We need a floor-standing, four-axis palletizing robot arm for bottlers, feed mills and contract packers. They run the machines themselves, two shifts a day, and their own fitters pay for every hour of downtime. So the parts that wear should be ones a bearing dealer stocks, and changing the encoder batteries mustn't mean unplugging the wiring. If an arm ever runs away at full load and swings past its end, I want them to replace something cheap, not a big structural part.

It has to handle 160 kg including the gripper, out to 3,128 mm from the swivel axis, and keep the gripper level everywhere. Speeds are 130°/s on the swivel, 120°/s on both arm motions and 300°/s on the gripper's turn, with loads of up to 70 kg m² about that last axis. The swivel must reach 180° either way, so pallets can stand all round. Returning to within ±1 mm is enough. Some sites put it on a mezzanine, so keep the arm under 1,450 kg. The halls are dusty and get splashed: IP54. It must pass ISO 10218-1.

Some things are fixed. The floor plates take eight M20 anchors at (±306, ±229) and (±229, ±306) mm from the swivel axis. Existing grippers want six M10 and two 10 H7 dowels on a 125 mm circle, an 85 H7 recess and a clear 50 mm bore. They also need air, power and signals at the wrist. The cabinet is a separate project and supplies 200 V three-phase. We expect to sell 200 a year, and I'd like to build the arm for about $38,000 without the cabinet. How and where things get made is up to you.

# The design

**1. What 160 kg at 3,128 mm asks**

The load alone tips the base with 160 × 9.81 × 3.128 = 4.9 kN m; with the arm's weight I estimate about 12. I give the links 1,250 and 1,350 mm, a shoulder 300 ahead of the swivel axis and a flange 250 ahead of the wrist pivot. The controller keeps the angle between the arms within 25° and 165°. At 165° the links span 2,578, and 300 + 2,578 + 250 = 3,128.

**2. Keeping the gripper level without a fifth motor**

A tilt drive at the wrist could be the size of the flange's drive, about 24 kg. That adds 24 × 9.81 × 1.35 = 318 N m to the upper arm's drive, plus a servo, a reducer and an amplifier. Two levelling rods and a bell crank on the elbow do the job with bearings only, which suits the cost aim.

The rods' pins must never line up with their links. A pin straight above the wrist pivot would reach dead centre with the upper arm hanging straight down. At 430 ahead and 300 up, the front rod keeps a lever of at least 178 mm from 15° up to 125° down. The rear rod's pins, 450 back and 280 up, leave it at least 120 mm, with the lower arm leaning 45° back.

**3. Where the upper arm's motor sits**

A motor and reducer at the elbow weigh about 96 kg. At 75° of lean they would add 96 × 9.81 × 1.25 × sin 75° = 1,140 N m to the lower arm's drive, which would also have to react the upper arm's torque. So both motors sit on the shoulder axis, in a forked turret. The left one swings the lower arm. The right one turns a crank, whose push rod rocks the upper arm.

Crank and tail reach 560 back and 40 up. The rise evens out the two ends: the rod meets the crank at 19° when the arms stretch and at 21° when they fold. Without it the angles would be 15° and 25°.

**4. Relieving the lower arm**

At 75° of lean, links and load ask an estimated 5,550 N m, of which the load is 160 × 9.81 × 1.25 × sin 75° = 1,895. The drive is rated at 3,470.

- A counterweight half a metre behind the shoulder would need about 570 kg, which breaks the 1,450 kg limit.
- A spring can between elbow and turret weighs far less. Two nested springs give 23.6 N/mm with 185 mm of preload. At 75° they are drawn out 232 mm and pull 23.6 × 417 = 9.8 kN on a lever of 0.273 m, or 2,690 N m. About 2,860 is left for the drive.

**5. Four drives, two motor sizes**

Torques take 80 % efficiency.

| Axis | Motor × ratio | Rated / peak, N m | Need |
|---|---|---|---|
| Swivel | 28 N m × 135 | 3,000 / 7,800 | about 2,750 kg m²: full speed in 0.8 s at peak |
| Lower arm | 28 N m × 154.8 | 3,470 / 8,900 | 2,860 N m held at 75° |
| Upper arm | 28 N m × 154.8 | 3,470 / 8,900 | load 160 × 9.81 × 1.35 = 2,119; with links about 2,950 (estimate) |
| Flange | 9.5 N m × 64 | 490 / 1,225 | 70 kg m²: full speed in 0.75 s at rated torque |

Three 5.9 kW motors and both shoulder reducers are alike, for price and for the operator's spares shelf. Swivel and flange have hollow reducers, so that cables and the gripper's bore pass through the middle. The reducers' main bearings carry the tipping moments. A spherical roller bearing, 70 × 125 × 38, lets crank and lower arm support each other.

Eighteen M16 hold the lower arm by friction: 18 × 80 kN × 0.15 × 0.128 m = 27.6 kN m. At 80 kN the crank's nine would give 9 × 80 × 0.15 × 0.096 = 10.4 against a peak of 8.9, only 17 % in hand. A slip would throw the torque onto the dowel and the screws' shanks, and if they broke, the upper arm would fall with its load. So the nine are class 12.9, tightened to 130 kN: 9 × 130 × 0.15 × 0.096 = 16.8 kN m, 1.9 times the peak.

Bare heads would press on the reducer with 130 kN / 212 mm² = 613 MPa. Hardened washers, 30 across, spread that over 466 mm², for 279 MPa. The threads go 29 deep into the crank's iron and would strip at about 1,275 mm² × 360 MPa = 459 kN.

**6. Turning 180° both ways, and surviving a runaway**

The stop dog is 64 wide at a radius of 272, so it covers 13° by itself. Against a fixed stop the swivel would never make a full turn. The dog therefore meets a lever that flips over: onto a buffer at 182°, and onto an iron wall at 184°.

In a runaway the lever is the cheap part. Its 56 × 34 section yields at 34 × 56²/4 × 640 MPa = 17 kN m and bends 24°, which absorbs about 7.1 kJ. That is also my estimate for full load, speed and reach.

**7. Where aluminium replaces iron**

At 200 a year patterns pay, and castings give closed, stiff links without long welds. Base, turret, lower arm, crank and rods are ductile iron. Upper arm, bell crank and wrist housing are A356. An iron upper arm would weigh about 107 kg more and ask another 1,270 N m of the lower arm's drive at 75°, which is beyond its rating.

**8. Pivots a fitter can buy**

The links' passive pivots run on 32007, 32010, 32012 and 32014 tapered bearings with standard lip seals. Ground shims or spacers set 0.03 mm of preload, so play doesn't add up at the gripper. Grease enters at a pivot's shut end, or on the push rod between the two bearings, and leaves past the outward-facing seal lip.

The balancer's drawbar runs in a stocked wrapped bush, 45 × 50 × 40. A bush turned to our own size would not be on a dealer's shelf.

**9. Cables through four moving joints**

- The harness rises through a 110 mm tube in the swivel and crosses the elbow on its axis.
- It hangs in a loop of 325 at the shoulder and one of 285 at the wrist. Both are held by clamps, so no cable slides there.
- The wrist bracket has sockets and air ports for the gripper.
- The encoder cells sit behind a cover with four screws on the rear panel. No cable moves when they are changed.

**Making**

- Castings: sand cast, 1.2° draft (2° in pockets), 4 mm of stock on machined faces, then milled and bored.
- Pins: 42CrMo4, turned, tempered and ground. Spacers, caps and cable tubes: mostly C45, turned.
- Spur gears: 16MnCr5, hobbed and case-hardened.
- Balancer can: honed tube with lid, ring and eye welded on, all S355.
- Flat covers, brackets and shims: laser-cut sheet, folded where needed.
- Bought: motors, reducers, bearings, seals, buffers, sockets.

**Assembly**

1. Fit reducer, tube and dog under the turret; bolt the turret to the base from inside. Add the swivel motor and the levelling post.
2. Fit the left reducer, lower the arm in, and bolt it through the empty right cheek.
3. Fit journal and crank, then the right reducer, bolted from outside, and both shoulder motors.
4. Hang the upper arm with its measured shim, then the push rod.
5. Build the wrist on the bench and hang it.
6. Fit the front levelling rod, then the bell crank outside it, then the rear rod.
7. Pin the balancer on with the arm upright. Two jack screws hold its springs meanwhile, and do so again for removal.
8. Pull in the harness, close the panel, grease, and zero the axes.

**Check**

Two changes asked for below are still missing from the model that follows, and hold up its release: a stronger swivel lever, and a stop for the upper arm's lower end.

- 160 kg: met at rest. The upper arm's drive has the smaller margin, 2,950 of 3,470 N m by estimate.
- Reach 3,128 mm: met.
- Level gripper: met by the parallelograms.
- Speeds: to be tested. At 120°/s the arm motors turn at 3,096 rpm, and 28 N m at 5.9 kW means about 2,000. Top speed is for short moves. The flange's motor turns fastest, at 50 × 64.2 = 3,210 rpm, and is also rated at about 2,000. Before release the makers' curves must show enough torque at these speeds, and the motors' heat over a fully loaded cycle has to be worked out; failing that, ratios or motors must change.
- 70 kg m²: met for torque, as in the table.
- ±180°: met.
- ±1 mm: to be tested.
- Under 1,450 kg: met at the design mass of 1,250 kg. The castings may bring it to about 1,300.
- IP54: to be tested.
- ISO 10218-1: to be assessed. The upper arm's lower end, 125°, is guarded by the controller alone; 1.5° further it meets the screws of the mast pin.
- Runaway: missed on the swivel, where the lever has almost no energy in reserve until its knee hardens. A drive that still pushes adds to the blow, so the knee needs a larger section, to be worked out with the loads on dog and pin. Missed for the upper arm at its lower end, which has no cheap part to take the blow. The turret needs a replaceable buffer that stops the crank first, by a lug on the crank clear of the lower arm's sweep; its size, the push rod's load and the travel it costs have to be worked out. Not shown at the arms' other ends: replaceable stops and buffers stand there, but the energy they can take and the load they pass to the castings must be calculated for full load and speed.
- Floor, gripper and supply interfaces: met.
- Stocked wear parts: met for the pivots' bearings and seals and for the balancer's bush; missed for the reducers, for the balancer's springs and for the swivel tube's acetal liner, on which the harness slides. Would the buyer take reducers, springs and liners from our own stock?
- Cells changed without unplugging: met.
- Two-shift life: to be tested, once the hours of bearings and reducers and the fatigue of the balancer's springs have been calculated.
- $38,000: not costed. Shared motors and reducers, rods instead of a fifth drive, and sand castings serve it.

Other trade-offs: shims and spacers ground to measure cost fitting time.

design.py (build123d, millimetres) builds the pieces and their assembly, and ends with product, the parts list, where each made piece names the folder of its shop programs. Its other words: bodies: what moves as one, the first standing still; joins: how the copies of a body hold; joints: a tree, each at 0 in the pose drawn; loops: pins that close a linkage; couples: gears, screws, belts and cables; followers: pushed along until they touch; springs: their two ends; cables: drawn only; order: each copy with the way it comes from, and how far; show: about six seconds of the product at work; stands: false if it is held, hung or bolted down; mounted: what a wall, door or bench holds; pushed: stays until it is moved on; yearly: how many are made in a year; spec: the ratings, loads, sizes and flows of such a product; drives: what moves each axis; tools: tool points with their payload; unit: two parts of one bought reducer or screw. Part 1 of 5:

FILE: design.py
"""Four-axis palletizing robot for 160 kg, reach 3,128 mm."""

import math
from functools import cache
from typing import NamedTuple

from build123d import *


# The links are drawn from the side: X forward, Y up, Z across to the robot's right.

# ---------------------------------------------------------------- skeleton
SHOULDER = (300, 691.5)
LOWER_ARM, UPPER_ARM = 1250, 1350
WRIST_OFFSET, FLANGE_DROP = 250, 170
TAIL = (-560, 40)                # crank pin from the shoulder, and tail pin from the elbow
REAR = (-450, 280)               # post pin from the shoulder, and the bell crank's rear pin from the elbow
FRONT = (430, 300)               # the bell crank's front pin from the elbow, and mast pin from the wrist
ANCHOR_RISE = 273.5              # balancer anchor above the shoulder
ELBOW = (SHOULDER[0], SHOULDER[1] + LOWER_ARM)
WRIST = (ELBOW[0] + UPPER_ARM, ELBOW[1])
ANCHOR = (SHOULDER[0], SHOULDER[1] + ANCHOR_RISE)

# Planes of the links, across the robot
CHEEK_IN, CHEEK_OUT = 165, 255
OUTPUT_FACE = 135                # both shoulder reducers
HUB_INSIDE = 88                  # inner faces of the crank's and the lower arm's hubs
PUSH_PLANE = 100
BOSS, MAST_BOSS = 52, 36         # thickness of the bosses that hold the levelling pins
EYE_WIDTH, EYE_GAP = 68, 3
MAST_IN, MAST_OUT = 134, 186
FRONT_ROD_PLANE = MAST_OUT + EYE_GAP + EYE_WIDTH / 2
BELL_IN = FRONT_ROD_PLANE + EYE_WIDTH / 2 + EYE_GAP
BELL_OUT = BELL_IN + BOSS
REAR_ROD_PLANE = BELL_OUT + EYE_GAP + EYE_WIDTH / 2
BALANCER_PLANE = -281

# ---------------------------------------------------------------- shop sizes
DRAFT = 1.2
STOCK = 4                        # on machined faces of castings
LEAD_IN = 1
SEAL_LEAD = (2, 30)              # depth and angle of the lead-in that a seal enters its bore by
LAND_START, LAND_ANGLE = {45: 41.5, 60: 56, 75: 70.5, 85: 80}, 25      # the cone that takes a land in against its seal's lip, DIN 3760: its small diameter, and its angle
SLIP = 0.04                      # off the diameter of a spigot or shank that slides in
PRESS = 0.05                     # on the diameter of a bush that is pressed in, or off the bore for a bearing's outer ring
SHIM = 1.5                       # under a pivot pin's flange; ground to 1.1 to 1.9, as measured, for 0.03 of preload in the tapered bearings
HEADROOM = 12                    # a milled face is cleared so far above itself
PITCH = {3: 0.5, 4: 0.7, 5: 0.8, 6: 1, 8: 1.25, 10: 1.5, 12: 1.75, 16: 2, 20: 2.5, 24: 3}
TAP_DRILL = {3: 2.5, 4: 3.3, 5: 4.2, 6: 5, 8: 6.8, 10: 8.5, 12: 10.2, 16: 14, 20: 17.5, 24: 21}
CLEARANCE = {3: 3.4, 4: 4.5, 5: 5.5, 6: 6.6, 8: 9, 10: 11, 12: 13.5, 16: 17.5, 20: 23}
COUNTERBORE = {5: 10, 6: 11, 8: 15, 10: 18, 12: 20, 16: 26, 20: 33}
HEAD = {3: 5.5, 4: 7, 5: 8.5, 6: 10, 8: 13, 10: 16, 12: 18, 16: 24, 20: 30}      # ISO 4762
KEY = {3: 2.5, 4: 3, 5: 4, 6: 5, 8: 6, 10: 8, 12: 10, 16: 14, 20: 17}
ON_FLOOR = (Align.CENTER, Align.CENTER, Align.MIN)
HANGING = (Align.CENTER, Align.CENTER, Align.MAX)


# ---------------------------------------------------------------- planes and patterns
WAYS = {"+X": (1, 0, 0), "-X": (-1, 0, 0), "+Y": (0, 1, 0), "-Y": (0, -1, 0), "+Z": (0, 0, 1), "-Z": (0, 0, -1)}


def facing(way, x=0, y=0, z=0):
    """The plane through a point that looks that way."""
    return Plane((x, y, z), x_dir=(0, WAYS[way][0], 0) if "X" in way else (1, 0, 0), z_dir=WAYS[way])


def shifted(a, b):
    return (a[0] + b[0], a[1] + b[1])


def polar(radius, angle):
    return (radius * math.cos(math.radians(angle)), radius * math.sin(math.radians(angle)))


def bolt_circle(diameter, count, start=0):
    return [polar(diameter / 2, start + 360 * k / count) for k in range(count)]


def grid(length, width):
    return [(x * length / 2, y * width / 2) for x, y in ((1, 1), (-1, 1), (-1, -1), (1, -1))]


def pair(distance):
    return [(-distance / 2, 0), (distance / 2, 0)]


# ---------------------------------------------------------------- outlines
def corners(*points):
    """The circles that round a polygon's corners (x, y, radius), taken anticlockwise."""
    circles = []
    for before, (x, y, r), after in zip(points[-1:] + points[:-1], points, points[1:] + points[:1]):
        a, b = (Vector(p[0] - x, p[1] - y).normalized() for p in (before, after))
        centre = Vector(x, y) + (a + b).normalized() * (r / math.sin(math.radians(a.get_angle(b)) / 2))
        circles.append((centre.X, centre.Y, math.copysign(r, b.cross(a).Z)))
    return circles


def oblong(x0, y0, x1, y1, r):
    return corners((x0, y0, r), (x1, y0, r), (x1, y1, r), (x0, y1, r))


def centred(size, r):
    return oblong(-size[0] / 2, -size[1] / 2, size[0] / 2, size[1] / 2, r)


def tangent(a, b):
    """The angle of the outward normal where a belt runs from circle a to circle b."""
    dx, dy = b[0] - a[0], b[1] - a[1]
    return math.degrees(math.atan2(dy, dx) - math.acos((a[2] - b[2]) / math.hypot(dx, dy)))


def belt(circles, inset=0):
    """The face inside a belt that runs anticlockwise round circles (x, y, r); it runs against those whose r is negative."""
    if len(circles) == 1:
        return Face(Wire.make_circle(circles[0][2] - inset, Plane(Vector(circles[0][:2]))))
    normals = [tangent(a, b) for a, b in zip(circles, circles[1:] + circles[:1])]
    circles, edges = [(Vector(x, y), r - inset) for x, y, r in circles], []
    for k, (centre, r) in enumerate(circles):
        sweep = (normals[k] - normals[k - 1]) % 360 - (360 if r < 0 else 0)
        arc = [centre + Vector(polar(r, normals[k - 1] + sweep * f)) for f in (0, 0.5, 1)]
        following, radius = circles[(k + 1) % len(circles)]
        edges += [Edge.make_three_point_arc(*arc), Edge.make_line(arc[2], following + Vector(polar(radius, normals[k])))]
    return Face(Wire(edges))


def slab(circles, low, high, parting=None, edge=0, inset=0, draft=DRAFT):
    """A cast wall from low to high, drafted away from the parting, with its far edges rounded."""
    parting = (low + high) / 2 if parting is None else min(max(parting, low), high)
    ends = [end for end in (low, high) if end != parting]
    with BuildPart() as part:
        for end in ends:
            outline = belt(circles, inset)
            outline = Pos(0, 0, parting) * (outline if end > parting else -outline)
            extrude(outline, amount=abs(end - parting), taper=draft)
        if edge:
            fillet([e for e in part.edges() if any(abs(e.center().Z - end) < 1e-4 for end in ends)], edge)
    return part.part


def dish(circles, floor, mouth, edge=6, inset=0):
    """A cast pocket, drafted from its mouth to its rounded floor."""
    return slab(circles, min(floor, mouth), max(floor, mouth), mouth, edge, inset, draft=2)


def disc(d, x=0, y=0):
    return [(x, y, d / 2)]


def prism(circles, on, length, inset=0):
    """An outline on a plane, drawn straight through that length."""
    return Solid.extrude(on * belt(circles, inset), on.z_dir * length)


def beam(side, plan, plan_on, parting, edge, inset=0):
    """A box link: its drafted side outline, trimmed to its outline in plan, and rounded along both flanks."""
    reach = 300
    trim = prism(plan, plan_on.offset(-2 * reach), 4 * reach, inset)
    with BuildPart() as part:
        add(slab(side, parting - reach, parting + reach, parting, inset=inset))
        add(trim, mode=Mode.INTERSECT)
        flanks = [f for f in part.faces() if abs(f.normal_at().Z) > 0.3]
        rims = [e for f in flanks for e in f.edges()]
        fillet([e for e in rims if rims.count(e) == 1], edge)
    return part.part


# ---------------------------------------------------------------- machined features
class Seat(NamedTuple):
    """A milled face of diameter pad on a plane, and the bores (diameter, depth) under it. leads: the inner bores that have a lead-in of their own."""
    name: str
    plane: Plane
    pad: float
    bores: tuple = ()
    leads: tuple = ()


class Flat(NamedTuple):
    """A milled rectangular face; sunk: it is the floor of a slot so deep."""
    name: str
    plane: Plane
    length: float
    width: float
    sunk: float = 0


class Groove(NamedTuple):
    """A ring groove in a milled face."""
    name: str
    plane: Plane
    inside: float
    width: float
    depth: float


class Slot(NamedTuple):
    """A milled slot under a plane, round the circles at its two ends."""
    name: str
    plane: Plane
    ends: list
    depth: float


class Holes(NamedTuple):
    """Holes under a plane. kind: drill, ream, tap (blind) or tap through; head: a counterbore's diameter and depth."""
    name: str
    plane: Plane
    spots: list
    d: float
    depth: float
    kind: str = "drill"
    head: tuple = ()
    pitch: float = 0             # of a fine thread
    drilled: float = 0           # under a blind thread, if deeper than usual

    def places(self, rise=0):
        return [self.plane.location * Pos(x, y, rise) for x, y in self.spots]


class Round(NamedTuple):
    """A turned shape along Z from start: steps (diameter, up to z) outside and inside, and grooves (diameter, from, to). cones: each z at which a seal's land ends in its cone."""
    start: float
    outside: tuple
    inside: tuple = ()
    grooves: tuple = ()
    chamfer: float = LEAD_IN
    cones: tuple = ()


def named(features, name):
    """The features of that name."""
    return [feature for feature in features if feature.name == name]


def tapped(name, plane, spots, size, grip):
    """Blind threads for screws that go in by grip."""
    return Holes(name, plane, spots, size, math.ceil(grip + 2 * PITCH[size]), "tap")


def cleared(name, plane, spots, size, depth, sunk=0):
    return Holes(name, plane, spots, CLEARANCE[size], depth, head=(COUNTERBORE[size], sunk) if sunk else ())


def plugged(name, plane, spots, wall):
    """Ports through a wall, for taper plugs DIN 906 M12x1.5."""
    return Holes(name, plane, spots, 12, wall + 1, "tap through", pitch=1.5) if wall < 25 else Holes(name, plane, spots, 12, 14, "tap", pitch=1.5, drilled=wall + 1)


def nipple_hole(plane, wall):
    """A grease way through a wall, for a flush nipple M8."""
    return Holes("grease way", plane, [(0, 0)], 8, 9, "tap", drilled=wall + 1) if wall > 12 else Holes("grease way", plane, [(0, 0)], 8, wall + 1, "tap through")


def tap_drill(holes):
    return holes.d - holes.pitch if holes.pitch else TAP_DRILL[holes.d]


def drilled_depth(holes):
    return holes.drilled or holes.depth + (math.ceil(2 * PITCH[holes.d]) if holes.kind == "tap" else 0)


def revolved(points):
    """A solid of revolution about Z from (radius, z) points."""
    points = [p for p, q in zip(points, points[1:] + points[:1]) if p != q]
    return Solid.revolve(Face(Wire.make_polygon([(r, 0, z) for r, z in points])), 360, Axis.Z)


def land_cone(d):
    """The drop and the length of the cone on a seal's land of that diameter."""
    drop = (d - LAND_START[round(d)]) / 2
    return drop, drop / math.tan(math.radians(LAND_ANGLE))


def contour(start, steps, chamfer, inside=False, cones=()):
    """(radius, z) along turned steps, with a chamfer or a land's cone on each corner that stands out. A step of diameter 0 is solid."""
    points, z, way = [], start, -1 if inside else 1
    for k, (d, end) in enumerate(steps):
        ends = []
        for corner, other in ((z, steps[k - 1][0] if k else None), (end, steps[k + 1][0] if k + 1 < len(steps) else None)):
            step = math.inf if other is None else way * (d - other) / 2
            size = min(chamfer, step / 2, (end - z) / 3) if step > 0.5 and d else 0
            ends.append(land_cone(d) if size and corner in cones else (size, size))
        r, ((low_drop, low_length), (high_drop, high_length)) = d / 2, ends
        points += [(r - way * low_drop, z), (r, z + low_length), (r, end - high_length), (r - way * high_drop, end)]
        z = end
    return [p for k, p in enumerate(points) if k == 0 or p != points[k - 1]]


def turn(shape):
    """Revolves a turned shape into the part being built."""
    with BuildSketch(Plane.XZ) as section:
        inside = contour(shape.start, shape.inside or ((0, shape.outside[-1][1]),), shape.chamfer, inside=True)
        Polygon(*contour(shape.start, shape.outside, shape.chamfer, cones=shape.cones), *inside[::-1], align=None)
        for d, z0, z1 in shape.grooves:
            with Locations((d / 2, z0)):
                Rectangle(d, z1 - z0, align=Align.MIN, mode=Mode.SUBTRACT)
    revolve(section.sketch, Axis.Z)


def machine(*features):
    """Cuts seats, flats, grooves, slots and holes from the part being built, in the order given."""
    for feature in features:
        if isinstance(feature, Flat):
            cutters = [prism(oblong(-feature.length / 2, -feature.width / 2, feature.length / 2, feature.width / 2, 10), feature.plane, HEADROOM + feature.sunk)]
        elif isinstance(feature, Groove):
            r, outer = feature.inside / 2, feature.inside / 2 + feature.width
            cutters = [feature.plane * revolved([(r, 1), (r, -feature.depth), (outer, -feature.depth), (outer, 1)])]
        elif isinstance(feature, Slot):
            cutters = [prism(feature.ends, feature.plane.offset(-feature.depth), feature.depth + 1)]
        elif isinstance(feature, Seat):
            points, z = [(0, HEADROOM), (feature.pad / 2, HEADROOM), (feature.pad / 2, 0)], 0
            for d, depth in feature.bores:
                lead, angle = (LEAD_IN, 45) if z == 0 else SEAL_LEAD if d in feature.leads else (0, 0)
                points += [(d / 2 + lead * math.tan(math.radians(angle)), -z), (d / 2, -z - lead), (d / 2, -depth)]
                z = depth
            cutters = [feature.plane * revolved(points + [(0, -z)])]
        else:
            r, depth = feature.d / 2, feature.depth
            head, sunk = (feature.head[0] / 2, feature.head[1]) if feature.head else (r, 0)
            points = [(0, HEADROOM), (head, HEADROOM), (head, -sunk), (r, -sunk), (r, -depth)] if feature.head else [(0, HEADROOM), (r, HEADROOM), (r, -depth)]
            if feature.kind == "tap":
                points += [(tap_drill(feature) / 2, -depth), (tap_drill(feature) / 2, -drilled_depth(feature))]
            hole = revolved(points + [(0, points[-1][1] - (feature.kind == "ream") * r / math.tan(math.radians(59)))])
            cutters = [at * hole for at in feature.places()]
        add(cutters, mode=Mode.SUBTRACT, clean=False)


# ---------------------------------------------------------------- catalogue sizes of the drives
class Reducer(NamedTuple):
    """A two-stage cycloidal reducer; its output face is z = 0."""
    length: float
    flange_d: float
    flange: tuple                # from, to
    case_d: float
    case: tuple
    carrier_d: float
    bore: float
    case_bolts: list
    case_screw: int
    output_bolts: list
    output_screw: int
    output_grip: float
    ratio: float
    cranks: tuple                # radius of the three crankshafts, their diameter, and their spur gears'
    seal: tuple                  # outside and width of the lip seal between case and carrier
    dowel: tuple                 # spot, diameter and length of the pin that clocks the output


class Motor(NamedTuple):
    """An AC servo with brake and encoder; its flange face is z = 0 and its shaft points down."""
    square: float
    flange: float
    length: float
    cap_d: float
    cap_length: float
    spigot: float
    bolts: list
    screw: int
    shaft: float
    shaft_length: float
    key: tuple                   # width, height, depth in the shaft (DIN 6885)
    end_screw: int


class Gear(NamedTuple):
    module: float
    teeth: int
    low: float
    high: float


HUB_BOLTS = [polar(128, group + step) for group in (60, 180, 300) for step in range(-35, 36, 14)]
THROUGH_BOLTS = [polar(96, group + step) for group in (60, 180, 300) for step in (-22, 0, 22)]      # M16, through a solid reducer's pillars
HUB_DRAIN = polar(100, 240)      # the grease that is pressed in at a shoulder's adapter leaves here
SWIVEL_DRAIN, WRIST_DRAIN = 31, 17      # in a hollow reducer's case, over its output face
SWIVEL_RV = Reducer(110, 440, (22, 50), 380, (7, 98), 340, 126, bolt_circle(412, 16, 11.25), 12, bolt_circle(290, 16, 11.25), 16, 25, 35.61, (116, 36, 80), (370, 15), ((-145, 0), 12, 36))
ARM_RV = Reducer(128, 370, (70, 100), 320, (14, 112), 296, 62, bolt_circle(345, 24, 7.5), 12, HUB_BOLTS, 16, 25, 154.8, (62, 30, 92), (312, 10), ((128, 0), 12, 36))
WRIST_RV = Reducer(68, 222, (8, 28), 190, (3, 62), 166, 64, bolt_circle(208, 8, 22.5), 8, bolt_circle(146, 12, 15), 8, 13, 32.54, (56, 14, 32), (182, 8), (polar(73, 60), 6, 16))
BIG_MOTOR = Motor(176, 18, 198, 104, 55, 114.3, bolt_circle(200, 4, 45), 12, 35, 79, (10, 8, 5), 12)
SMALL_MOTOR = Motor(129, 12, 135, 96, 42, 110, bolt_circle(145, 4, 45), 8, 24, 66, (8, 7, 4), 8)
SPIGOT_DEPTH = 6
MOTOR_CORD, MOTOR_GROOVE = 2, (2.5, 1.55)      # the O-ring under an upright motor's flange, and its groove's width and depth
CARRIER_RECESS = 4
DOWEL_FLOAT = 1                  # each way along the radius, in its slot
BACKLASH = 0.15

# Swivel stack, heights above the floor
SWIVEL_FACE = 255
SWIVEL_WHEEL, SWIVEL_PINION = Gear(2.5, 95, 378, 403), Gear(2.5, 25, 376, 405)
SWIVEL_MOTOR_ANGLE, SWIVEL_MOTOR_FACE = 120, 505
SWIVEL_CENTRES = SWIVEL_WHEEL.module * (SWIVEL_WHEEL.teeth + SWIVEL_PINION.teeth) / 2
SWIVEL_MOTOR = polar(SWIVEL_CENTRES, SWIVEL_MOTOR_ANGLE)      # forward, left

# Wrist stack, heights from the wrist pivot
RECESS_DEPTH, FLANGE_SPIGOT = 24, 2
WRIST_FACE = RECESS_DEPTH - FLANGE_SPIGOT - FLANGE_DROP
WRIST_WHEEL, WRIST_PINION = Gear(2, 73, -68, -52), Gear(2, 37, -70, -50)
WRIST_CENTRES = WRIST_WHEEL.module * (WRIST_WHEEL.teeth + WRIST_PINION.teeth) / 2
WRIST_MOTOR_FACE = 8

# Bearings and lip seals: bore, outside, width
ELBOW_BEARING, ELBOW_SEAL = (70, 110, 25), (85, 110, 12)      # 32014 X
BELL_BEARING, BELL_SEAL = (60, 95, 23), (75, 95, 10)          # 32012 X
PIVOT_BEARING, PIVOT_SEAL = (50, 80, 20), (60, 80, 8)         # 32010 X
ROD_BEARING, ROD_SEAL = (35, 62, 18), (45, 62, 7)             # 32007 X
CRANK_BEARING = (70, 125, 38)                                 # BS2-2214-2RS, sealed; its two rows of spherical rollers are drawn as one
SWIVEL_BEARING, SWIVEL_SEAL = (140, 175, 18), (120, 140, 13)  # 61828
WRIST_BEARING, WRIST_SEAL = (75, 95, 10), (60, 75, 8)         # 61815
INPUT_SEAL, FLANGE_SEAL = (55, 72, 8), (165, 185, 10)
SEALS = {"Swivel": SWIVEL_SEAL, "Input": INPUT_SEAL, "Elbow": ELBOW_SEAL, "Pivot": PIVOT_SEAL, "Flange": FLANGE_SEAL, "Wrist": WRIST_SEAL, "Rod": ROD_SEAL, "Bell": BELL_SEAL}
KM7, KM10, KM12 = (35, 52, 9), (50, 70, 11), (60, 80, 11)    # locknuts
BIG_WASHER, SMALL_WASHER = (13.5, 44, 0, 4), (9, 28, 0, 3)    # ISO 7094
BALL_JOINT, BALL_JOINT_RING = (50, 75, 35), 28                # GE 50 ES-2RS

# Urethane buffers of the arm axes, harness clamps and earth screws
ARM_BUFFER = (40, 55, 10)        # diameter, height, and the length of its M10 stud
BUNDLE_D, PAIR_D = 28, 21        # the seven leads to the wrist, packed tight; the swivel motor's two
TIED_D = 20                      # the right motor's power cable and the spare earth lead
SQUEEZE = 1                      # a clamp's rubber lining closes by so much on them
CLAMP_RISE, CLAMP_STUD = 32, 12
EARTH_TAG = (10.5, 18, 0, 1)     # the ring of a crimp terminal, and the toothed washer between it and the casting


def dowel_hole(rv, plane):
    (x, y), d, length = rv.dowel
    return Holes("dowel", plane, [(x, y * plane.z_dir.Z)], d, length / 2 + 2, "ream")


def dowel_slot(rv, plane):
    """A spigot centres what is bolted to a carrier, so the dowel only clocks it, in a slot along the radius"""
    (x, y), d, length = rv.dowel
    radius, angle = math.hypot(x, y), math.degrees(math.atan2(y * plane.z_dir.Z, x))
    return Slot("dowel slot", plane, [(*polar(radius + side * DOWEL_FLOAT, angle), (d + SLIP) / 2) for side in (-1, 1)], length / 2 + 2)


def motor_groove(motor, plane):
    """Round the spigot: it shuts the grease room at the motor's flange."""
    return Groove("O-ring groove", plane, round(motor.spigot) + 6, *MOTOR_GROOVE)


# Flanges of the pivot pins
ELBOW_PIN_BOLTS, PIVOT_PIN_BOLTS, ROD_PIN_BOLTS = bolt_circle(122, 6), bolt_circle(98, 6, 30), bolt_circle(76, 4, 45)
ANCHOR_PIN_BOLTS, JOURNAL_BOLTS, HUB_CAP_BOLTS = bolt_circle(80, 6), bolt_circle(50, 4, 45), bolt_circle(124, 4, 20)


# ---------------------------------------------------------------- base (X forward, Y left, Z up)
FOOT_FRONT, FOOT_REAR, FOOT_WIDE, FOOT_NARROW, WAIST = 343.5, -332.2, 340, 331, 298
FOOT_PAD, PLATE_TOP, FOOT_TOP, SPOT_FACE = 8, 34, 40, 2
ANCHOR_FAR, ANCHOR_NEAR = 306, 229
ANCHORS = grid(2 * ANCHOR_FAR, 2 * ANCHOR_NEAR) + grid(2 * ANCHOR_NEAR, 2 * ANCHOR_FAR)
EYE_BOLTS = grid(2 * ANCHOR_FAR, 2 * ANCHOR_FAR)
BASE_FLANGE_D, BASE_FLANGE_LOW, BASE_TOP = 430, 222, SWIVEL_FACE + CARRIER_RECESS
BASE_OPENING, BASE_WALL = 526, 16
BOX_REAR, BOX_FRONT, BOX_HALF, BOX_TOP = -480, -325, 240, 255
TUNNEL_HALF, TUNNEL_TOP = 150, 200
PANEL_HEIGHT, BOX_MOUTH = 125, (404, 144)
PANEL_SCREWS = [(y, z) for y in (-216, -72, 72, 216) for z in (-88, 88)]
RECESS, RECESS_Y, RECESS_HEIGHT = (38, 118), 182, 109
RECESS_FLOOR, RECESS_WALL = -362, 12              # both recesses in the connector box's front are cast blind
BARREL_AT, BARREL_D, BARREL_BORE, BARREL_END = (-20, 180), 96, 68, 328
BARREL_SCREWS = bolt_circle(82, 4, 45)
SWITCH_Y, SWITCH_SEAT, SWITCH_NUT = 267, 2, 4      # under the path of the stop dog, which passes 1.5 over its face
BULKHEAD_X, BULKHEAD_D, BULKHEAD_HEIGHT = -262, 110, 112      # the wall that shuts the connector box off from the pedestal

# The swivel's stop lever flips onto a buffer at 182 degrees, and lands on the iron wall of its notch at 184. Its knee, 56 x 34, yields over the wall's edge at 17 kN m
# and bends by 24 degrees before the dog could pass: 7.1 kJ, no more than that of a runaway at full load, speed and reach. The dog then bears 280 kN and the pin 190.
# As the knee hardens it may reach 24 kN m, with 395 kN on the dog and 270 on the pin
LEVER_X, LEVER_SEAT, NOTCH_FLOOR = -438, 226, 224
LEVER_LENGTH, LEVER_KNEE, LEVER_HALF, LEVER_TIP, BUFFER_D = 207, 90, 28, 10, 24
LEVER_SWING, NOTCH_SWING = 22.8, 25.8
LEVER_PIN_D, LEVER_PIN_DEPTH = 40, 56
LEVER_BOSS_LOW = LEVER_SEAT - LEVER_PIN_DEPTH - 8
BUFFER_ALONG = 44                # where the lever's flank meets a buffer
BUFFER_ACROSS = BUFFER_D / 2 + LEVER_HALF
BUFFERS = [polar(math.hypot(BUFFER_ALONG, BUFFER_ACROSS), side * (LEVER_SWING + math.degrees(math.atan2(BUFFER_ACROSS, BUFFER_ALONG)))) for side in (1, -1)]
NOTCH_EDGE = LEVER_HALF + 1      # the drafted wall's mouth, from the lever's middle
NOTCH = [(LEVER_X, 0, NOTCH_EDGE), *[(*shifted((LEVER_X, 0), polar(150, side * NOTCH_SWING)), NOTCH_EDGE) for side in (-1, 1)]]
NOTCH_END, NOTCH_HALF = LEVER_X + polar(LEVER_KNEE, NOTCH_SWING)[0] - polar(LEVER_HALF, NOTCH_SWING)[1], 122      # past the knee it opens out, for the lever to bend into

BASE_HALF = [(WAIST, 100, 30), (FOOT_FRONT, 180, 35), (FOOT_FRONT, FOOT_WIDE, 36), (200, FOOT_WIDE, 25), (165, 286, 12), (0, 370, 300),
             (-165, 286, 12), (-198, FOOT_NARROW, 25), (FOOT_REAR, FOOT_NARROW, 26), (FOOT_REAR, 230, 6), (-380, 230, 6)]
BASE_PLAN = corners(*[(x, -y, r) for x, y, r in BASE_HALF[::-1]], *BASE_HALF)
BOX_PLAN = corners((BOX_REAR - 30, -BOX_HALF, 26), (-352, -BOX_HALF, 26), (BOX_FRONT, -130, 40), (BOX_FRONT, 130, 40), (-352, BOX_HALF, 26), (BOX_REAR - 30, BOX_HALF, 26))
BASE_SEATS = [
    Seat("reducer seat", facing("+Z", z=BASE_TOP), BASE_FLANGE_D + 4, ((SWIVEL_RV.carrier_d, CARRIER_RECESS), (196, BASE_TOP - BASE_FLANGE_LOW + 1))),
    Seat("lever seat", facing("+Z", LEVER_X, 0, LEVER_SEAT), 2 * LEVER_HALF, ((LEVER_PIN_D, LEVER_PIN_DEPTH),)),
    dowel_slot(SWIVEL_RV, facing("+Z", z=SWIVEL_FACE)),
    *[Flat("foot pad", facing("-Z", x, y, 0), 152, 152) for x, y in grid(540, 540)]]
BASE_HOLES = [
    cleared("carrier bolts", facing("-Z", z=BASE_FLANGE_LOW), SWIVEL_RV.output_bolts, 16, 34, sunk=3),
    Holes("anchor holes", facing("+Z", z=FOOT_TOP), ANCHORS, CLEARANCE[20], FOOT_TOP + 1, head=(COUNTERBORE[20], SPOT_FACE)),
    Holes("eye bolts", facing("+Z", z=FOOT_TOP), EYE_BOLTS, 20, FOOT_TOP + 1, "tap through", head=(42, SPOT_FACE)),
    Holes("dowel holes", facing("+Z", z=FOOT_TOP), [(270, -270), (-270, 270)], 16, FOOT_TOP + 1, "ream"),
    Holes("buffers", facing("+Z", LEVER_X, 0, NOTCH_FLOOR), BUFFERS, 8, 24, "tap through"),
    tapped("panel screws", facing("-X", BOX_REAR, 0, PANEL_HEIGHT), PANEL_SCREWS, 6, 11),
    tapped("barrel screws", facing("+Y", BARREL_AT[0], BARREL_END, BARREL_AT[1]), BARREL_SCREWS, 5, 10),
    plugged("side ports", facing("-Y", -426, 4 - BOX_HALF, 200), [(0, -18), (0, 18)], BASE_WALL + 1),
    Holes("switch", facing("+Z", BARREL_AT[0], SWITCH_Y, BARREL_AT[1] + BARREL_D / 2), [(0, 0)], 12, 18, "tap through", head=(26, SWITCH_SEAT), pitch=1)]
BASE_TOOLING = [Holes("earth studs", facing("+Z", z=PLATE_TOP), [polar(310, 72), polar(310, -108)], 10, PLATE_TOP, "tap through")]


@cache
def base_body():
    with BuildPart() as base:
        add(slab(BASE_PLAN, FOOT_PAD, PLATE_TOP, FOOT_PAD, edge=3))
        for x, y in grid(2, 2):
            far_x, far_y = (FOOT_FRONT - 5, FOOT_WIDE - 5) if x > 0 else (-FOOT_REAR - 5, FOOT_NARROW - 5)
            foot = [(far_x, far_y, 31 if x > 0 else 21), (205, far_y, 26), (205, 270, 12), (270, 205, 12), (far_x, 205, 26)]
            foot = corners(*[(x * a, y * b, r) for a, b, r in (foot if x * y > 0 else foot[::-1])])
            add(slab(foot, -STOCK, FOOT_TOP, FOOT_PAD + 1))
        with BuildSketch(Plane.XZ):
            with BuildLine():
                Polyline((0, FOOT_PAD + 2), (292, FOOT_PAD + 2), (291, PLATE_TOP - 1))
                RadiusArc((291, PLATE_TOP - 1), (245, 76), 56)
                Line((245, 76), (237, 126))
                RadiusArc((237, 126), (203, BASE_FLANGE_LOW), -290)
                Polyline((203, BASE_FLANGE_LOW), (BASE_FLANGE_D / 2, BASE_FLANGE_LOW), (BASE_FLANGE_D / 2 - 1, BASE_TOP + STOCK), (0, BASE_TOP + STOCK), (0, FOOT_PAD + 2))
            make_face()
        revolve(axis=Axis.Z)
        add(slab(BOX_PLAN, FOOT_PAD, BOX_TOP, FOOT_PAD, edge=8))
        add(prism(oblong(-300, -20, 300, 300, 1), facing("-X", BOX_REAR), 40), mode=Mode.SUBTRACT)
        add(slab(oblong(BOX_FRONT - 30, -TUNNEL_HALF, -90, TUNNEL_HALF, 20), FOOT_PAD + 4, TUNNEL_TOP, FOOT_PAD, edge=14))
        add(prism(disc(BARREL_D), facing("-Y", BARREL_AT[0], BARREL_END, BARREL_AT[1]), 150))
        bays = [disc(2 * LEVER_HALF + 10, LEVER_X, 0), oblong(NOTCH_END, -NOTCH_HALF, BOX_FRONT + 30, NOTCH_HALF, 10), *[disc(BUFFER_D + 12, LEVER_X + x, y) for x, y in BUFFERS]]
        add([dish(outline, NOTCH_FLOOR, BOX_TOP + 5, edge=3) for outline in (NOTCH, *bays)], mode=Mode.SUBTRACT)
        add(slab(disc(2 * LEVER_HALF - 4, LEVER_X, 0), NOTCH_FLOOR - 2, LEVER_SEAT + STOCK, 0))
        add([prism(centred(RECESS, 12), facing("+X", RECESS_FLOOR, side * RECESS_Y, RECESS_HEIGHT), 40) for side in (1, -1)], mode=Mode.SUBTRACT)
    return base.part


@cache
def base_room():
    """The hollow of the pedestal, the tunnel, the connector box and the switch barrel."""
    wall, floor = BASE_WALL, FOOT_PAD + BASE_WALL
    with BuildPart() as room:
        with BuildSketch(Plane.XZ):
            Polygon((0, -30), (BASE_OPENING / 2 - 1, -30), (BASE_OPENING / 2, FOOT_PAD), (246, 34), (231, 70), (222, 126), (208, 172), (170, BASE_FLANGE_LOW), (0, BASE_FLANGE_LOW), align=None)
        revolve(axis=Axis.Z)
        add(slab(oblong(BOX_FRONT - 40, wall - TUNNEL_HALF, -60, TUNNEL_HALF - wall, 16), floor + 2, TUNNEL_TOP - wall, 0, edge=8))
        with BuildPart() as box:
            add(slab(BOX_PLAN, floor, BOX_TOP - wall, 0, edge=6, inset=wall))
            add(prism(oblong(-300, -20, 300, 300, 1), facing("-X", BOX_REAR + 22), 60), mode=Mode.SUBTRACT)
            add(prism(oblong(-NOTCH_HALF - wall, NOTCH_FLOOR - 20, NOTCH_HALF + wall, 300, 12), facing("+X", BOX_REAR), 200), mode=Mode.SUBTRACT)
        bulkhead = facing("+X", BULKHEAD_X, 0, BULKHEAD_HEIGHT)
        add(prism(centred((2 * TUNNEL_HALF, 2 * (BULKHEAD_HEIGHT - floor)), 1), bulkhead, wall) - prism(disc(BULKHEAD_D), bulkhead, wall), mode=Mode.SUBTRACT)
        for side in (1, -1):
            behind = facing("+X", RECESS_FLOOR - RECESS_WALL, side * (RECESS_Y + wall), RECESS_HEIGHT)
            add(prism(centred((RECESS[0] + 2 * wall, RECESS[1]), 12), behind, 50, inset=-RECESS_WALL), mode=Mode.SUBTRACT)
        add(prism(centred(BOX_MOUTH, 20), facing("+X", BOX_REAR - 20, 0, PANEL_HEIGHT), 60))
        add(prism(disc(BARREL_BORE), facing("-Y", BARREL_AT[0], BARREL_END + 20, BARREL_AT[1]), 180))
        add(prism(oblong(LEVER_X - 30, -42, LEVER_X + 38, 42, 24), facing("+Z", z=LEVER_BOSS_LOW), LEVER_PIN_DEPTH), mode=Mode.SUBTRACT)
    return room.part


def make_base():
    with BuildPart() as base:
        add(base_body())
        add(base_room(), mode=Mode.SUBTRACT)
        machine(*BASE_SEATS, *BASE_HOLES, *BASE_TOOLING)
    return base.part


# ---------------------------------------------------------------- turret (origin on the floor, on the swivel axis)
CHEEK_RING, CHEEK_WEB = 205, 22
PLATTER_D, PLATTER_LOW, PLATTER_TOP = 580, 318, 350
SKIRT_D, SKIRT_LOW = 476, 262
GEAR_CASE_D, GEAR_CASE_TOP, GEAR_ROOM_D, GEAR_ROOM_TOP = 412, 454, 376, 436
WHEEL_BEARING_LOW, SWIVEL_SEAL_DEPTH = 414, 34
CASE_SEAT = SWIVEL_FACE + SWIVEL_RV.flange[1]
REDUCER_SHOULDER = OUTPUT_FACE + ARM_RV.flange[0]
BAR_TOP, BAR_PAD_X = 474, 396
WALL_IN, WALL_TOP = 205, 800
POST_FOOT = (-80, 742)           # its middle
POST_BOLTS, POST_DOWELS = grid(130, 64), pair(60)
ANCHOR_FACE = -236
DOG_X, DOG_BOLTS = 272, [(0, -15), (0, 15)]
DOG_HEEL, DOG_SLOT = 244, (76, 64, 40)      # the slot's inner end, which the dog bears on; the slot along the radius, across, deep
DOG_SEAT = SKIRT_LOW + DOG_SLOT[2]
DOG_PAD_TOP = DOG_SEAT + 34
CABLE_WINDOW, CABLE_WINDOW_D = (322, 412), 46
REAR_STOP, CRANK_STOP = (115, 508, -117), (-120, 466, 108)      # bosses for the stop that meets the lower arm going back and the buffer that meets the crank going down
STOP_BOSS_D, REAR_STOP_HEIGHT = ARM_BUFFER[0] + 6, 57.5         # the acetal stop is turned to the measured heights of boss and lug
CLAMP_PAD, CLAMP_PAD_EARTH = (158, GEAR_CASE_TOP + 8, -16), 30
PAIR_PAD = (-140, GEAR_CASE_TOP + 16, 10)                       # for the clamp of the swivel motor's cables
ARM_ZERO, CRANK_ZERO = (58, 208), (-245, -4)                    # from the shoulder: a 12 pin through the turret finds each axis's zero
STOP_PAD_SCREWS = [(0, -50), (0, 50)]
SWIVEL_MOTOR_SEAT = facing("+Y", SWIVEL_MOTOR[0], SWIVEL_MOTOR_FACE, -SWIVEL_MOTOR[1]).rotated((0, SWIVEL_MOTOR_ANGLE, 0))

CHEEK = [(50, 346, 26), (312, 368, 48), (*SHOULDER, CHEEK_RING), (72, 500, 48)]
CHEEK_POCKET = corners((46, PLATTER_TOP + 2, 14), (330, PLATTER_TOP + 2, 26), (405, 490, 16), (300, 600, 16), (75, 600, 16), (48, 520, 60))
POST_WALL = corners((-185, PLATTER_LOW + 3, 20), (90, PLATTER_LOW + 3, 10), (130, WALL_TOP, 10), (-178, WALL_TOP, 16))
BAR_FRONT = ((342, 324), (430, BAR_TOP))
CROSS_BAR = corners((300, 324, 8), (*BAR_FRONT[0], 20), (*BAR_FRONT[1], 14), (362, BAR_TOP, 8), (362, 452, 8), (384, 446, 6), (335, 362, 20), (300, 349, 6))
CHEEK_LUG = corners((480, 660, 6), (572, 692, 12), (562, 778, 90), (478, 868, 12), (425, 825, 6))
CHEEK_LUG_IN = 186
TURRET_SEATS = [
    *[Seat("reducer seat", facing(way, *SHOULDER, side * CHEEK_OUT), ARM_RV.flange_d + 4,
           ((ARM_RV.flange_d + 4, CHEEK_OUT - REDUCER_SHOULDER), (ARM_RV.case_d, CHEEK_OUT - CHEEK_IN + 1)), (ARM_RV.case_d,)) for way, side in (("+Z", 1), ("-Z", -1))],
    Flat("post pad", facing("+Z", *POST_FOOT, CHEEK_OUT), 196, 120),
    Seat("anchor seat", facing("-Z", *ANCHOR, ANCHOR_FACE), 116, ((50, 24),)),
    Seat("swivel reducer seat", facing("-Y", y=SKIRT_LOW), SKIRT_D + 8, ((SWIVEL_RV.flange_d + 4, CASE_SEAT - SKIRT_LOW), (SWIVEL_RV.case_d, 96)), (SWIVEL_RV.case_d,)),
    Flat("dog pad", facing("-Y", DOG_X - 5, SKIRT_LOW), 70, 134),
    Flat("dog slot", facing("-Y", DOG_HEEL + DOG_SLOT[0] / 2, DOG_SEAT), *DOG_SLOT),
    Seat("wheel bearing seat", facing("-Y", y=WHEEL_BEARING_LOW), SWIVEL_BEARING[1],
         (SWIVEL_BEARING[1:], (164, 20), (SWIVEL_SEAL[1], SWIVEL_SEAL_DEPTH), (123, GEAR_CASE_TOP - WHEEL_BEARING_LOW + 1)), (SWIVEL_SEAL[1],)),
    Flat("swivel motor pad", SWIVEL_MOTOR_SEAT, BIG_MOTOR.square, BIG_MOTOR.square),
    Seat("swivel motor seat", SWIVEL_MOTOR_SEAT, BIG_MOTOR.spigot, ((BIG_MOTOR.spigot, SPIGOT_DEPTH),)),
    motor_groove(BIG_MOTOR, SWIVEL_MOTOR_SEAT)]
TURRET_LEG_PAD = Flat("leg pad", facing("+Y", -140, WALL_TOP - 1.5, CHEEK_OUT - 5).rotated((0, 90, 0)), 110, 32)
TURRET_HOLES = [
    *[tapped("adapter bolts", facing(way, *SHOULDER, side * REDUCER_SHOULDER), ARM_RV.case_bolts, 12, 23) for way, side in (("+Z", 1), ("-Z", -1))],
    tapped("post bolts", facing("+Z", *POST_FOOT, CHEEK_OUT), POST_BOLTS, 16, 26),
    Holes("post dowels", facing("+Z", *POST_FOOT, CHEEK_OUT), POST_DOWELS, 12, 20, "ream"),
    tapped("anchor pin screws", facing("-Z", *ANCHOR, ANCHOR_FACE), ANCHOR_PIN_BOLTS, 10, 20),
    tapped("case bolts", facing("-Y", y=CASE_SEAT), SWIVEL_RV.case_bolts, 12, 22),
    Holes("dog bolts", facing("-Y", DOG_X, DOG_SEAT), DOG_BOLTS, 16, DOG_PAD_TOP - DOG_SEAT + 1, "tap through"),
    Holes("swivel motor bolts", SWIVEL_MOTOR_SEAT, BIG_MOTOR.bolts, 12, 25, "tap through"),
    plugged("grease inlet", facing("+Y", y=GEAR_CASE_TOP), [polar(150, 195)], GEAR_CASE_TOP - GEAR_ROOM_TOP),
    Holes("way to the drain", facing("-Z", 0, SWIVEL_FACE + SWIVEL_DRAIN, -SKIRT_D / 2), [(0, 0)], 20, 18),
    *[tapped("stops", facing("+Y", *boss), [(0, 0)], 10, ARM_BUFFER[2]) for boss in (REAR_STOP, CRANK_STOP)],
    tapped("harness clamp", facing("+Y", *CLAMP_PAD), [(0, 0)], 10, CLAMP_STUD),
    tapped("motor cable clamp", facing("+Y", *PAIR_PAD), [(0, 0)], 10, CLAMP_STUD),
    tapped("earth screw", facing("+Y", *CLAMP_PAD), [(0, -CLAMP_PAD_EARTH)], 10, 11),
    Holes("zero hole", facing("-Z", *shifted(SHOULDER, ARM_ZERO), ANCHOR_FACE + 2), [(0, 0)], 12, 56, "ream"),
    Holes("zero hole", facing("+Z", *shifted(SHOULDER, CRANK_ZERO), CHEEK_OUT - 4), [(0, 0)], 12, 48, "ream"),
    tapped("stop pad screws", facing("+Y", BAR_PAD_X, BAR_TOP, 100), STOP_PAD_SCREWS, 6, 11)]
TURRET_TOOLING = [
    *[Holes("clamp threads", facing(way, 0, 420, side * (CHEEK_IN + CHEEK_WEB)), [(250, 0), (170, side * 48)], 10, CHEEK_WEB + 1, "tap through") for way, side in (("+Z", 1), ("-Z", -1))],
    Holes("clamp threads", facing("+Y", y=PLATTER_TOP), [polar(268, angle) for angle in (80, 130, 180, -140)], 10, PLATTER_TOP - PLATTER_LOW + 1, "tap through")]

@cache
def turret_body():
    with BuildPart() as turret:
        add(prism(disc(PLATTER_D), facing("+Y", y=PLATTER_LOW), PLATTER_TOP - PLATTER_LOW))
        add(prism(disc(GEAR_CASE_D), facing("+Y", y=PLATTER_TOP), GEAR_CASE_TOP - PLATTER_TOP))
        fillet(turret.edges().sort_by(Axis.Y)[-1], 18)
        add(prism(disc(SKIRT_D), facing("+Y", y=SKIRT_LOW - STOCK), PLATTER_LOW - SKIRT_LOW + STOCK))
        add(prism(oblong(200, -95, 296, 80, 8), facing("+Y", y=SKIRT_LOW + 6), PLATTER_LOW - SKIRT_LOW))
        add(prism(oblong(226, -62, 295, 62, 8), facing("+Y", y=SKIRT_LOW - STOCK), 20))
        add(prism(oblong(100, -CHEEK_IN - 5, 325, CHEEK_IN + 5, 5), facing("+Y", y=PLATTER_LOW + 6), PLATTER_TOP - PLATTER_LOW - 7))
        add(facing("+Y", y=PLATTER_TOP) * dish(oblong(DOG_X - 50, -84, DOG_X + 14, 84, 14), DOG_PAD_TOP - PLATTER_TOP, 1), mode=Mode.SUBTRACT)      # cored over the dog
        add(prism(CROSS_BAR, Plane.XY.offset(-CHEEK_IN - 5), 2 * CHEEK_IN + 10))
        add([prism(disc(STOP_BOSS_D), facing("+Y", *boss), GEAR_ROOM_TOP + 2 - boss[1]) for boss in (REAR_STOP, CRANK_STOP)])
        add(prism(oblong(-14, -CLAMP_PAD_EARTH - 12, 14, 14, 8), facing("+Y", *CLAMP_PAD), -12))
        add(prism(disc(28), facing("+Y", *PAIR_PAD), GEAR_ROOM_TOP + 2 - PAIR_PAD[1]))
        add(prism(disc(146), SWIVEL_MOTOR_SEAT.offset(-160), 150))
        add(prism(oblong(-86, -86, 86, 86, 12), SWIVEL_MOTOR_SEAT.offset(-24), 24 + STOCK))
        with BuildPart(mode=Mode.PRIVATE) as cheek:
            add(slab(CHEEK, CHEEK_IN, CHEEK_OUT, 0, edge=6))
            add(dish(CHEEK_POCKET, CHEEK_IN + CHEEK_WEB, CHEEK_OUT + 1) - slab(disc(2 * CHEEK_RING, *SHOULDER), CHEEK_IN - 1, CHEEK_OUT + 9, 0, inset=1), mode=Mode.SUBTRACT)
            add(dish(disc(CABLE_WINDOW_D, *CABLE_WINDOW), CHEEK_IN - 1, CHEEK_IN + CHEEK_WEB + 1, edge=0), mode=Mode.SUBTRACT)
        add([cheek.part, cheek.part.mirror(Plane.XY)])
        with BuildPart():
            add(slab(POST_WALL, WALL_IN, CHEEK_OUT - 4, 0, edge=5))
            add(dish(oblong(-160, PLATTER_TOP + 4, 0, 655, 16), WALL_IN + 18, CHEEK_OUT), mode=Mode.SUBTRACT)
            add(prism(CHEEK, Plane.XY.offset(WALL_IN - 5), 100, inset=14), mode=Mode.SUBTRACT)
            add(slab(oblong(POST_FOOT[0] - 90, POST_FOOT[1] - 52, POST_FOOT[0] + 90, POST_FOOT[1] + 51, 14), CHEEK_OUT - 6, CHEEK_OUT + STOCK, 0))
        add(slab(CHEEK_LUG, CHEEK_LUG_IN, CHEEK_OUT - 15, 0, edge=4))
        add(slab([(*ANCHOR, 56), (ANCHOR[0] - 70, 850, 36), (ANCHOR[0] + 70, 850, 36)], ANCHOR_FACE + 2, -CHEEK_IN - 15, 0, edge=4))
        add(slab(disc(106, *ANCHOR), ANCHOR_FACE - STOCK, ANCHOR_FACE + 4, 0))
    return turret.part


@cache
def turret_room():
    """The grease room round the centre wheel, and the neck that the pinion goes down."""
    with BuildPart() as room:
        with BuildSketch(Plane.XY):
            Polygon((0, PLATTER_TOP), (GEAR_ROOM_D / 2, PLATTER_TOP), (GEAR_ROOM_D / 2, GEAR_ROOM_TOP - 8), (GEAR_ROOM_D / 2 - 8, GEAR_ROOM_TOP),
                    (108, GEAR_ROOM_TOP), (100, WHEEL_BEARING_LOW), (0, WHEEL_BEARING_LOW), align=None)
        revolve(axis=Axis.Y)
        add(prism(disc(100), SWIVEL_MOTOR_SEAT.offset(-138), 160))
    return room.part


def make_turret():
    with BuildPart() as turret:
        add(turret_body())
        add(turret_room(), mode=Mode.SUBTRACT)
        machine(*TURRET_SEATS, TURRET_LEG_PAD, *TURRET_HOLES, *TURRET_TOOLING)
    return turret.part


# ---------------------------------------------------------------- levelling post (the turret's origin)
POST_PIN = shifted(SHOULDER, REAR)
POST_OUT, POST_PARTING, POST_COVER_SCREWS = 307, 284, pair(166)
BOSS_D = 108


def rod_pin_seat(way, at, face, boss=BOSS, turned=0):
    """The seat and the threads for a levelling pin, on the side of its flange."""
    plane = facing(way, *at, face).rotated((0, 0, turned))
    return Seat("pin seat", plane, BOSS_D + 6, ((ROD_SEAL[0], boss + 1),)), tapped("pin screws", plane, ROD_PIN_BOLTS, 8, 15)


POST_PIN_SEAT, POST_PIN_SCREWS = rod_pin_seat("-Z", POST_PIN, BELL_IN)
POST_SEATS = [POST_PIN_SEAT, Flat("foot", facing("-Z", *POST_FOOT, CHEEK_OUT), 200, 128)]
POST_HOLES = [
    POST_PIN_SCREWS,
    cleared("foot bolts", facing("+Z", *POST_FOOT, POST_OUT), POST_BOLTS, 16, POST_OUT - CHEEK_OUT + 1, sunk=18),
    Holes("dowels", facing("-Z", *POST_FOOT, CHEEK_OUT), POST_DOWELS, 12, 20, "ream"),
    tapped("cover screws", facing("+Z", *POST_FOOT, POST_OUT), POST_COVER_SCREWS, 5, 8)]
POST_TOOLING = [Holes("clamp threads", facing("+Z", z=POST_OUT - 14), [(-64, 842), (-104, 892)], 10, 20, "tap through")]


@cache
def post_body():
    x, y = POST_FOOT
    leg = [(x - 25, y + 20, 20), (x + 70, y + 38, 18), (*POST_PIN, BOSS_D / 2 - 3)]
    with BuildPart() as post:
        add(slab(leg, BELL_IN + 2, POST_OUT - 1, POST_PARTING, edge=5))
        web = [(x + 5, y + 88, 8), (x + 42, y + 88, 8), (POST_PIN[0] + 38, POST_PIN[1] - 70, 16)]
        add([dish(web, POST_OUT - 14, POST_OUT + 1, edge=4), dish(web, BELL_IN + 15, BELL_IN, edge=4)], mode=Mode.SUBTRACT)
        add(slab(oblong(x - 95, y - 58, x + 95, y + 60, 8), CHEEK_OUT - STOCK, POST_OUT, POST_PARTING, edge=3))
        add(slab(disc(BOSS_D, *POST_PIN), BELL_IN - STOCK, BELL_OUT, POST_PARTING, edge=3))
    return post.part


def make_levelling_post():
    with BuildPart() as post:
        add(post_body())
        machine(*POST_SEATS, *POST_HOLES, *POST_TOOLING)
    return post.part


# ---------------------------------------------------------------- lower arm (origin on the shoulder axis)
ARM_LEFT, ARM_RIGHT, FORK_RIGHT, ARM_REAR, ARM_WALL, ARM_EDGE = -128, 138, 232, -64, 12, 22
FORK_GAP, FORK_PADS = (-63, 165), (-132.5, 236)
LEFT_PIN_FACE = FORK_PADS[0] - SHIM
LEG = (35, 78)                   # the foot's right leg, across
HUB_D, HUB_FACE = 330, OUTPUT_FACE + CARRIER_RECESS
FOOT_ROOM, FOOT_ARCH, CRANK_ROOM = 148, 44, 170
CROTCH, CROTCH_HOLE, CROTCH_HOLE_X, FORK_MIDDLE = 1112, 84, 22, 51
RELIEF_X = 20                    # the wall of the step that the crank folds into
REAR_LIMIT = 45.5                # leaning so far back, the lug on the hub meets its stop, before the rear rod can reach the bell crank's hub
LUG_FACE = REAR_STOP[1] + REAR_STOP_HEIGHT - SHOULDER[1]
STOP_LUG, STOP_LUG_SIDES = corners((-215, LUG_FACE, 10), (-85, LUG_FACE, 10), (-145, 0, 10), (-215, LUG_FACE + 34, 20)), (-136, -98)
HUB_EARTH, HUB_SPARE = (-34, -30), (34, -30)
ELBOW_PIN_SHANK = 92

LOWER_SIDE = [(0, 0, 160), (-3322, 460, 3500), (0, LOWER_ARM, 88), (ARM_REAR - 200, 1100, -200), (ARM_REAR - 300, 330, -300)]
LOWER_FRONT = corners((-ARM_RIGHT, -300, 30), (-ARM_LEFT, -300, 30), (-ARM_LEFT, 1450, 30), (-FORK_RIGHT, 1450, 30), (-FORK_RIGHT, 1000, 700), (-ARM_RIGHT, 560, 500))
ACROSS_FRONT = Plane((0, 0, 0), x_dir=(0, 0, -1), z_dir=(1, 0, 0))      # seen from the front: left, up
ACROSS_TOP = Plane((0, 0, 0), x_dir=(1, 0, 0), z_dir=(0, -1, 0))        # forward, right
LOWER_SEATS = [
    Seat("hub seat", facing("-Z", z=-HUB_FACE), HUB_D + 6, ((ARM_RV.carrier_d, CARRIER_RECESS),)),
    Seat("crank bearing seat", facing("+Z", z=LEG[1]), CRANK_BEARING[1], ((CRANK_BEARING[1], LEG[1] - LEG[0] + 1),)),
    Seat("left elbow seat", facing("-Z", 0, LOWER_ARM, FORK_PADS[0]), 158, ((ELBOW_SEAL[0], 72),)),
    Seat("right elbow seat", facing("+Z", 0, LOWER_ARM, FORK_PADS[1]), 158, ((ELBOW_SEAL[0], 72),))]
LOWER_SLOT = dowel_slot(ARM_RV, facing("-Z", z=-OUTPUT_FACE))
LOWER_HOLES = [
    Holes("key holes", facing("+Z", z=LEG[1]), HUB_BOLTS[:6], COUNTERBORE[16], LEG[1] - LEG[0] + 1),
    cleared("hub bolts", facing("+Z", z=-HUB_INSIDE), HUB_BOLTS, 16, OUTPUT_FACE - HUB_INSIDE + 1, sunk=17),
    plugged("grease outlet", facing("+Z", z=-HUB_INSIDE), [HUB_DRAIN], OUTPUT_FACE - HUB_INSIDE),
    tapped("harness clamp", facing("+Z", z=-HUB_INSIDE), [(0, 0)], 10, CLAMP_STUD),
    tapped("earth screw", facing("+Z", z=-HUB_INSIDE), [HUB_EARTH], 10, 11),
    tapped("spare thread", facing("+Z", z=-HUB_INSIDE), [HUB_SPARE], 10, 11),
    Holes("zero hole", facing("-Z", *ARM_ZERO, ARM_LEFT), [(0, 0)], 12, ARM_WALL + 2, "ream"),
    *[tapped("elbow pin screws", facing(way, 0, LOWER_ARM, pad), ELBOW_PIN_BOLTS, 10, 20) for way, pad in zip(("-Z", "+Z"), FORK_PADS)]]
LOWER_TOOLING = [Holes("accessory threads", facing(way, z=flank), [(x, side * y) for x, y in spots], 10, ARM_WALL + 1, "tap through")
                 for spots, right in (([(70, 240), (70, 460)], ARM_RIGHT), ([(20, 1082)], FORK_RIGHT)) for way, side, flank in (("+Z", 1, right), ("-Z", -1, ARM_LEFT))]


def crank_relief(wall=0):
    """The step in the right flank that the crank folds into."""
    slope = corners((-300, 100 - wall, 1), (wall - LEG[1], 100 - wall, 1), (wall - LEG[1], 385, 300), (wall - 262, 1060, 1), (-300, 1060, 1))
    return dish(oblong(-300, 0, RELIEF_X + wall, 1100, 10), 40, 290, edge=0) & prism(slope, ACROSS_FRONT.offset(-320), 400)


def scoop(wall=0):
    """The hollow in the front that the folded upper arm lies in."""
    return prism(disc(290 + 2 * wall), Plane((308, 850, FORK_MIDDLE), x_dir=(0, 0, 1), z_dir=(*polar(1, 107), 0)), 400)


def fork_gap(wall=0):
    outline = corners((-200, 1030, 20), (-40, CROTCH, 50), (75, CROTCH, 50), (230, 985, 20), (230, 1400, 20), (-200, 1400, 20))
    return slab(outline, FORK_GAP[0] - wall, FORK_GAP[1] + wall, 0, edge=14, inset=-wall)


@cache
def lower_arm_body():
    with BuildPart() as arm:
        add(beam(LOWER_SIDE, LOWER_FRONT, ACROSS_FRONT, 0, ARM_EDGE))
        add(scoop() & prism(oblong(0, 800, 300, 1300, 1), Plane.XY.offset(FORK_GAP[0] + 2), FORK_GAP[1] - FORK_GAP[0] - 4), mode=Mode.SUBTRACT)
        add(fork_gap(), mode=Mode.SUBTRACT)
        add(slab(disc(152, 0, LOWER_ARM), FORK_PADS[0] - STOCK, ARM_LEFT + 10, 0))
        add(slab(disc(152, 0, LOWER_ARM), FORK_RIGHT - 10, FORK_PADS[1] + STOCK, 0))
        add(slab(disc(HUB_D), -HUB_FACE - STOCK, -HUB_INSIDE - 8, 0, edge=3))
        add(slab(disc(2 * FOOT_ROOM), -HUB_INSIDE, LEG[0], 0, edge=4), mode=Mode.SUBTRACT)
        add(prism(oblong(-LEG[0] + 1, -300, HUB_INSIDE - 1, FOOT_ARCH, 36), ACROSS_FRONT.offset(-250), 500), mode=Mode.SUBTRACT)
        add(prism(oblong(-250, -300, 250, FOOT_ARCH - 60, 1), Plane.XY.offset(-HUB_INSIDE + 1), 60), mode=Mode.SUBTRACT)
        leg = [(-230, -230, 10), (230, -230, 10), (230, -46, 10), (100, -66, 30), (0, 0, -80), (-82, 72, 28), (-230, 150, 10)]
        add(prism(leg, Plane.XY.offset(-30), LEG[1] + 40), mode=Mode.SUBTRACT)
        add(dish(disc(2 * CRANK_ROOM + 8), LEG[1], 200, edge=4), mode=Mode.SUBTRACT)
        add(dish(oblong(-250, -250, 250, 132, 10), LEG[1], 200, edge=4), mode=Mode.SUBTRACT)
        add(crank_relief(), mode=Mode.SUBTRACT)
        add(Rot(0, 0, -REAR_LIMIT) * slab(STOP_LUG, *STOP_LUG_SIDES, 0, edge=3))
    return arm.part
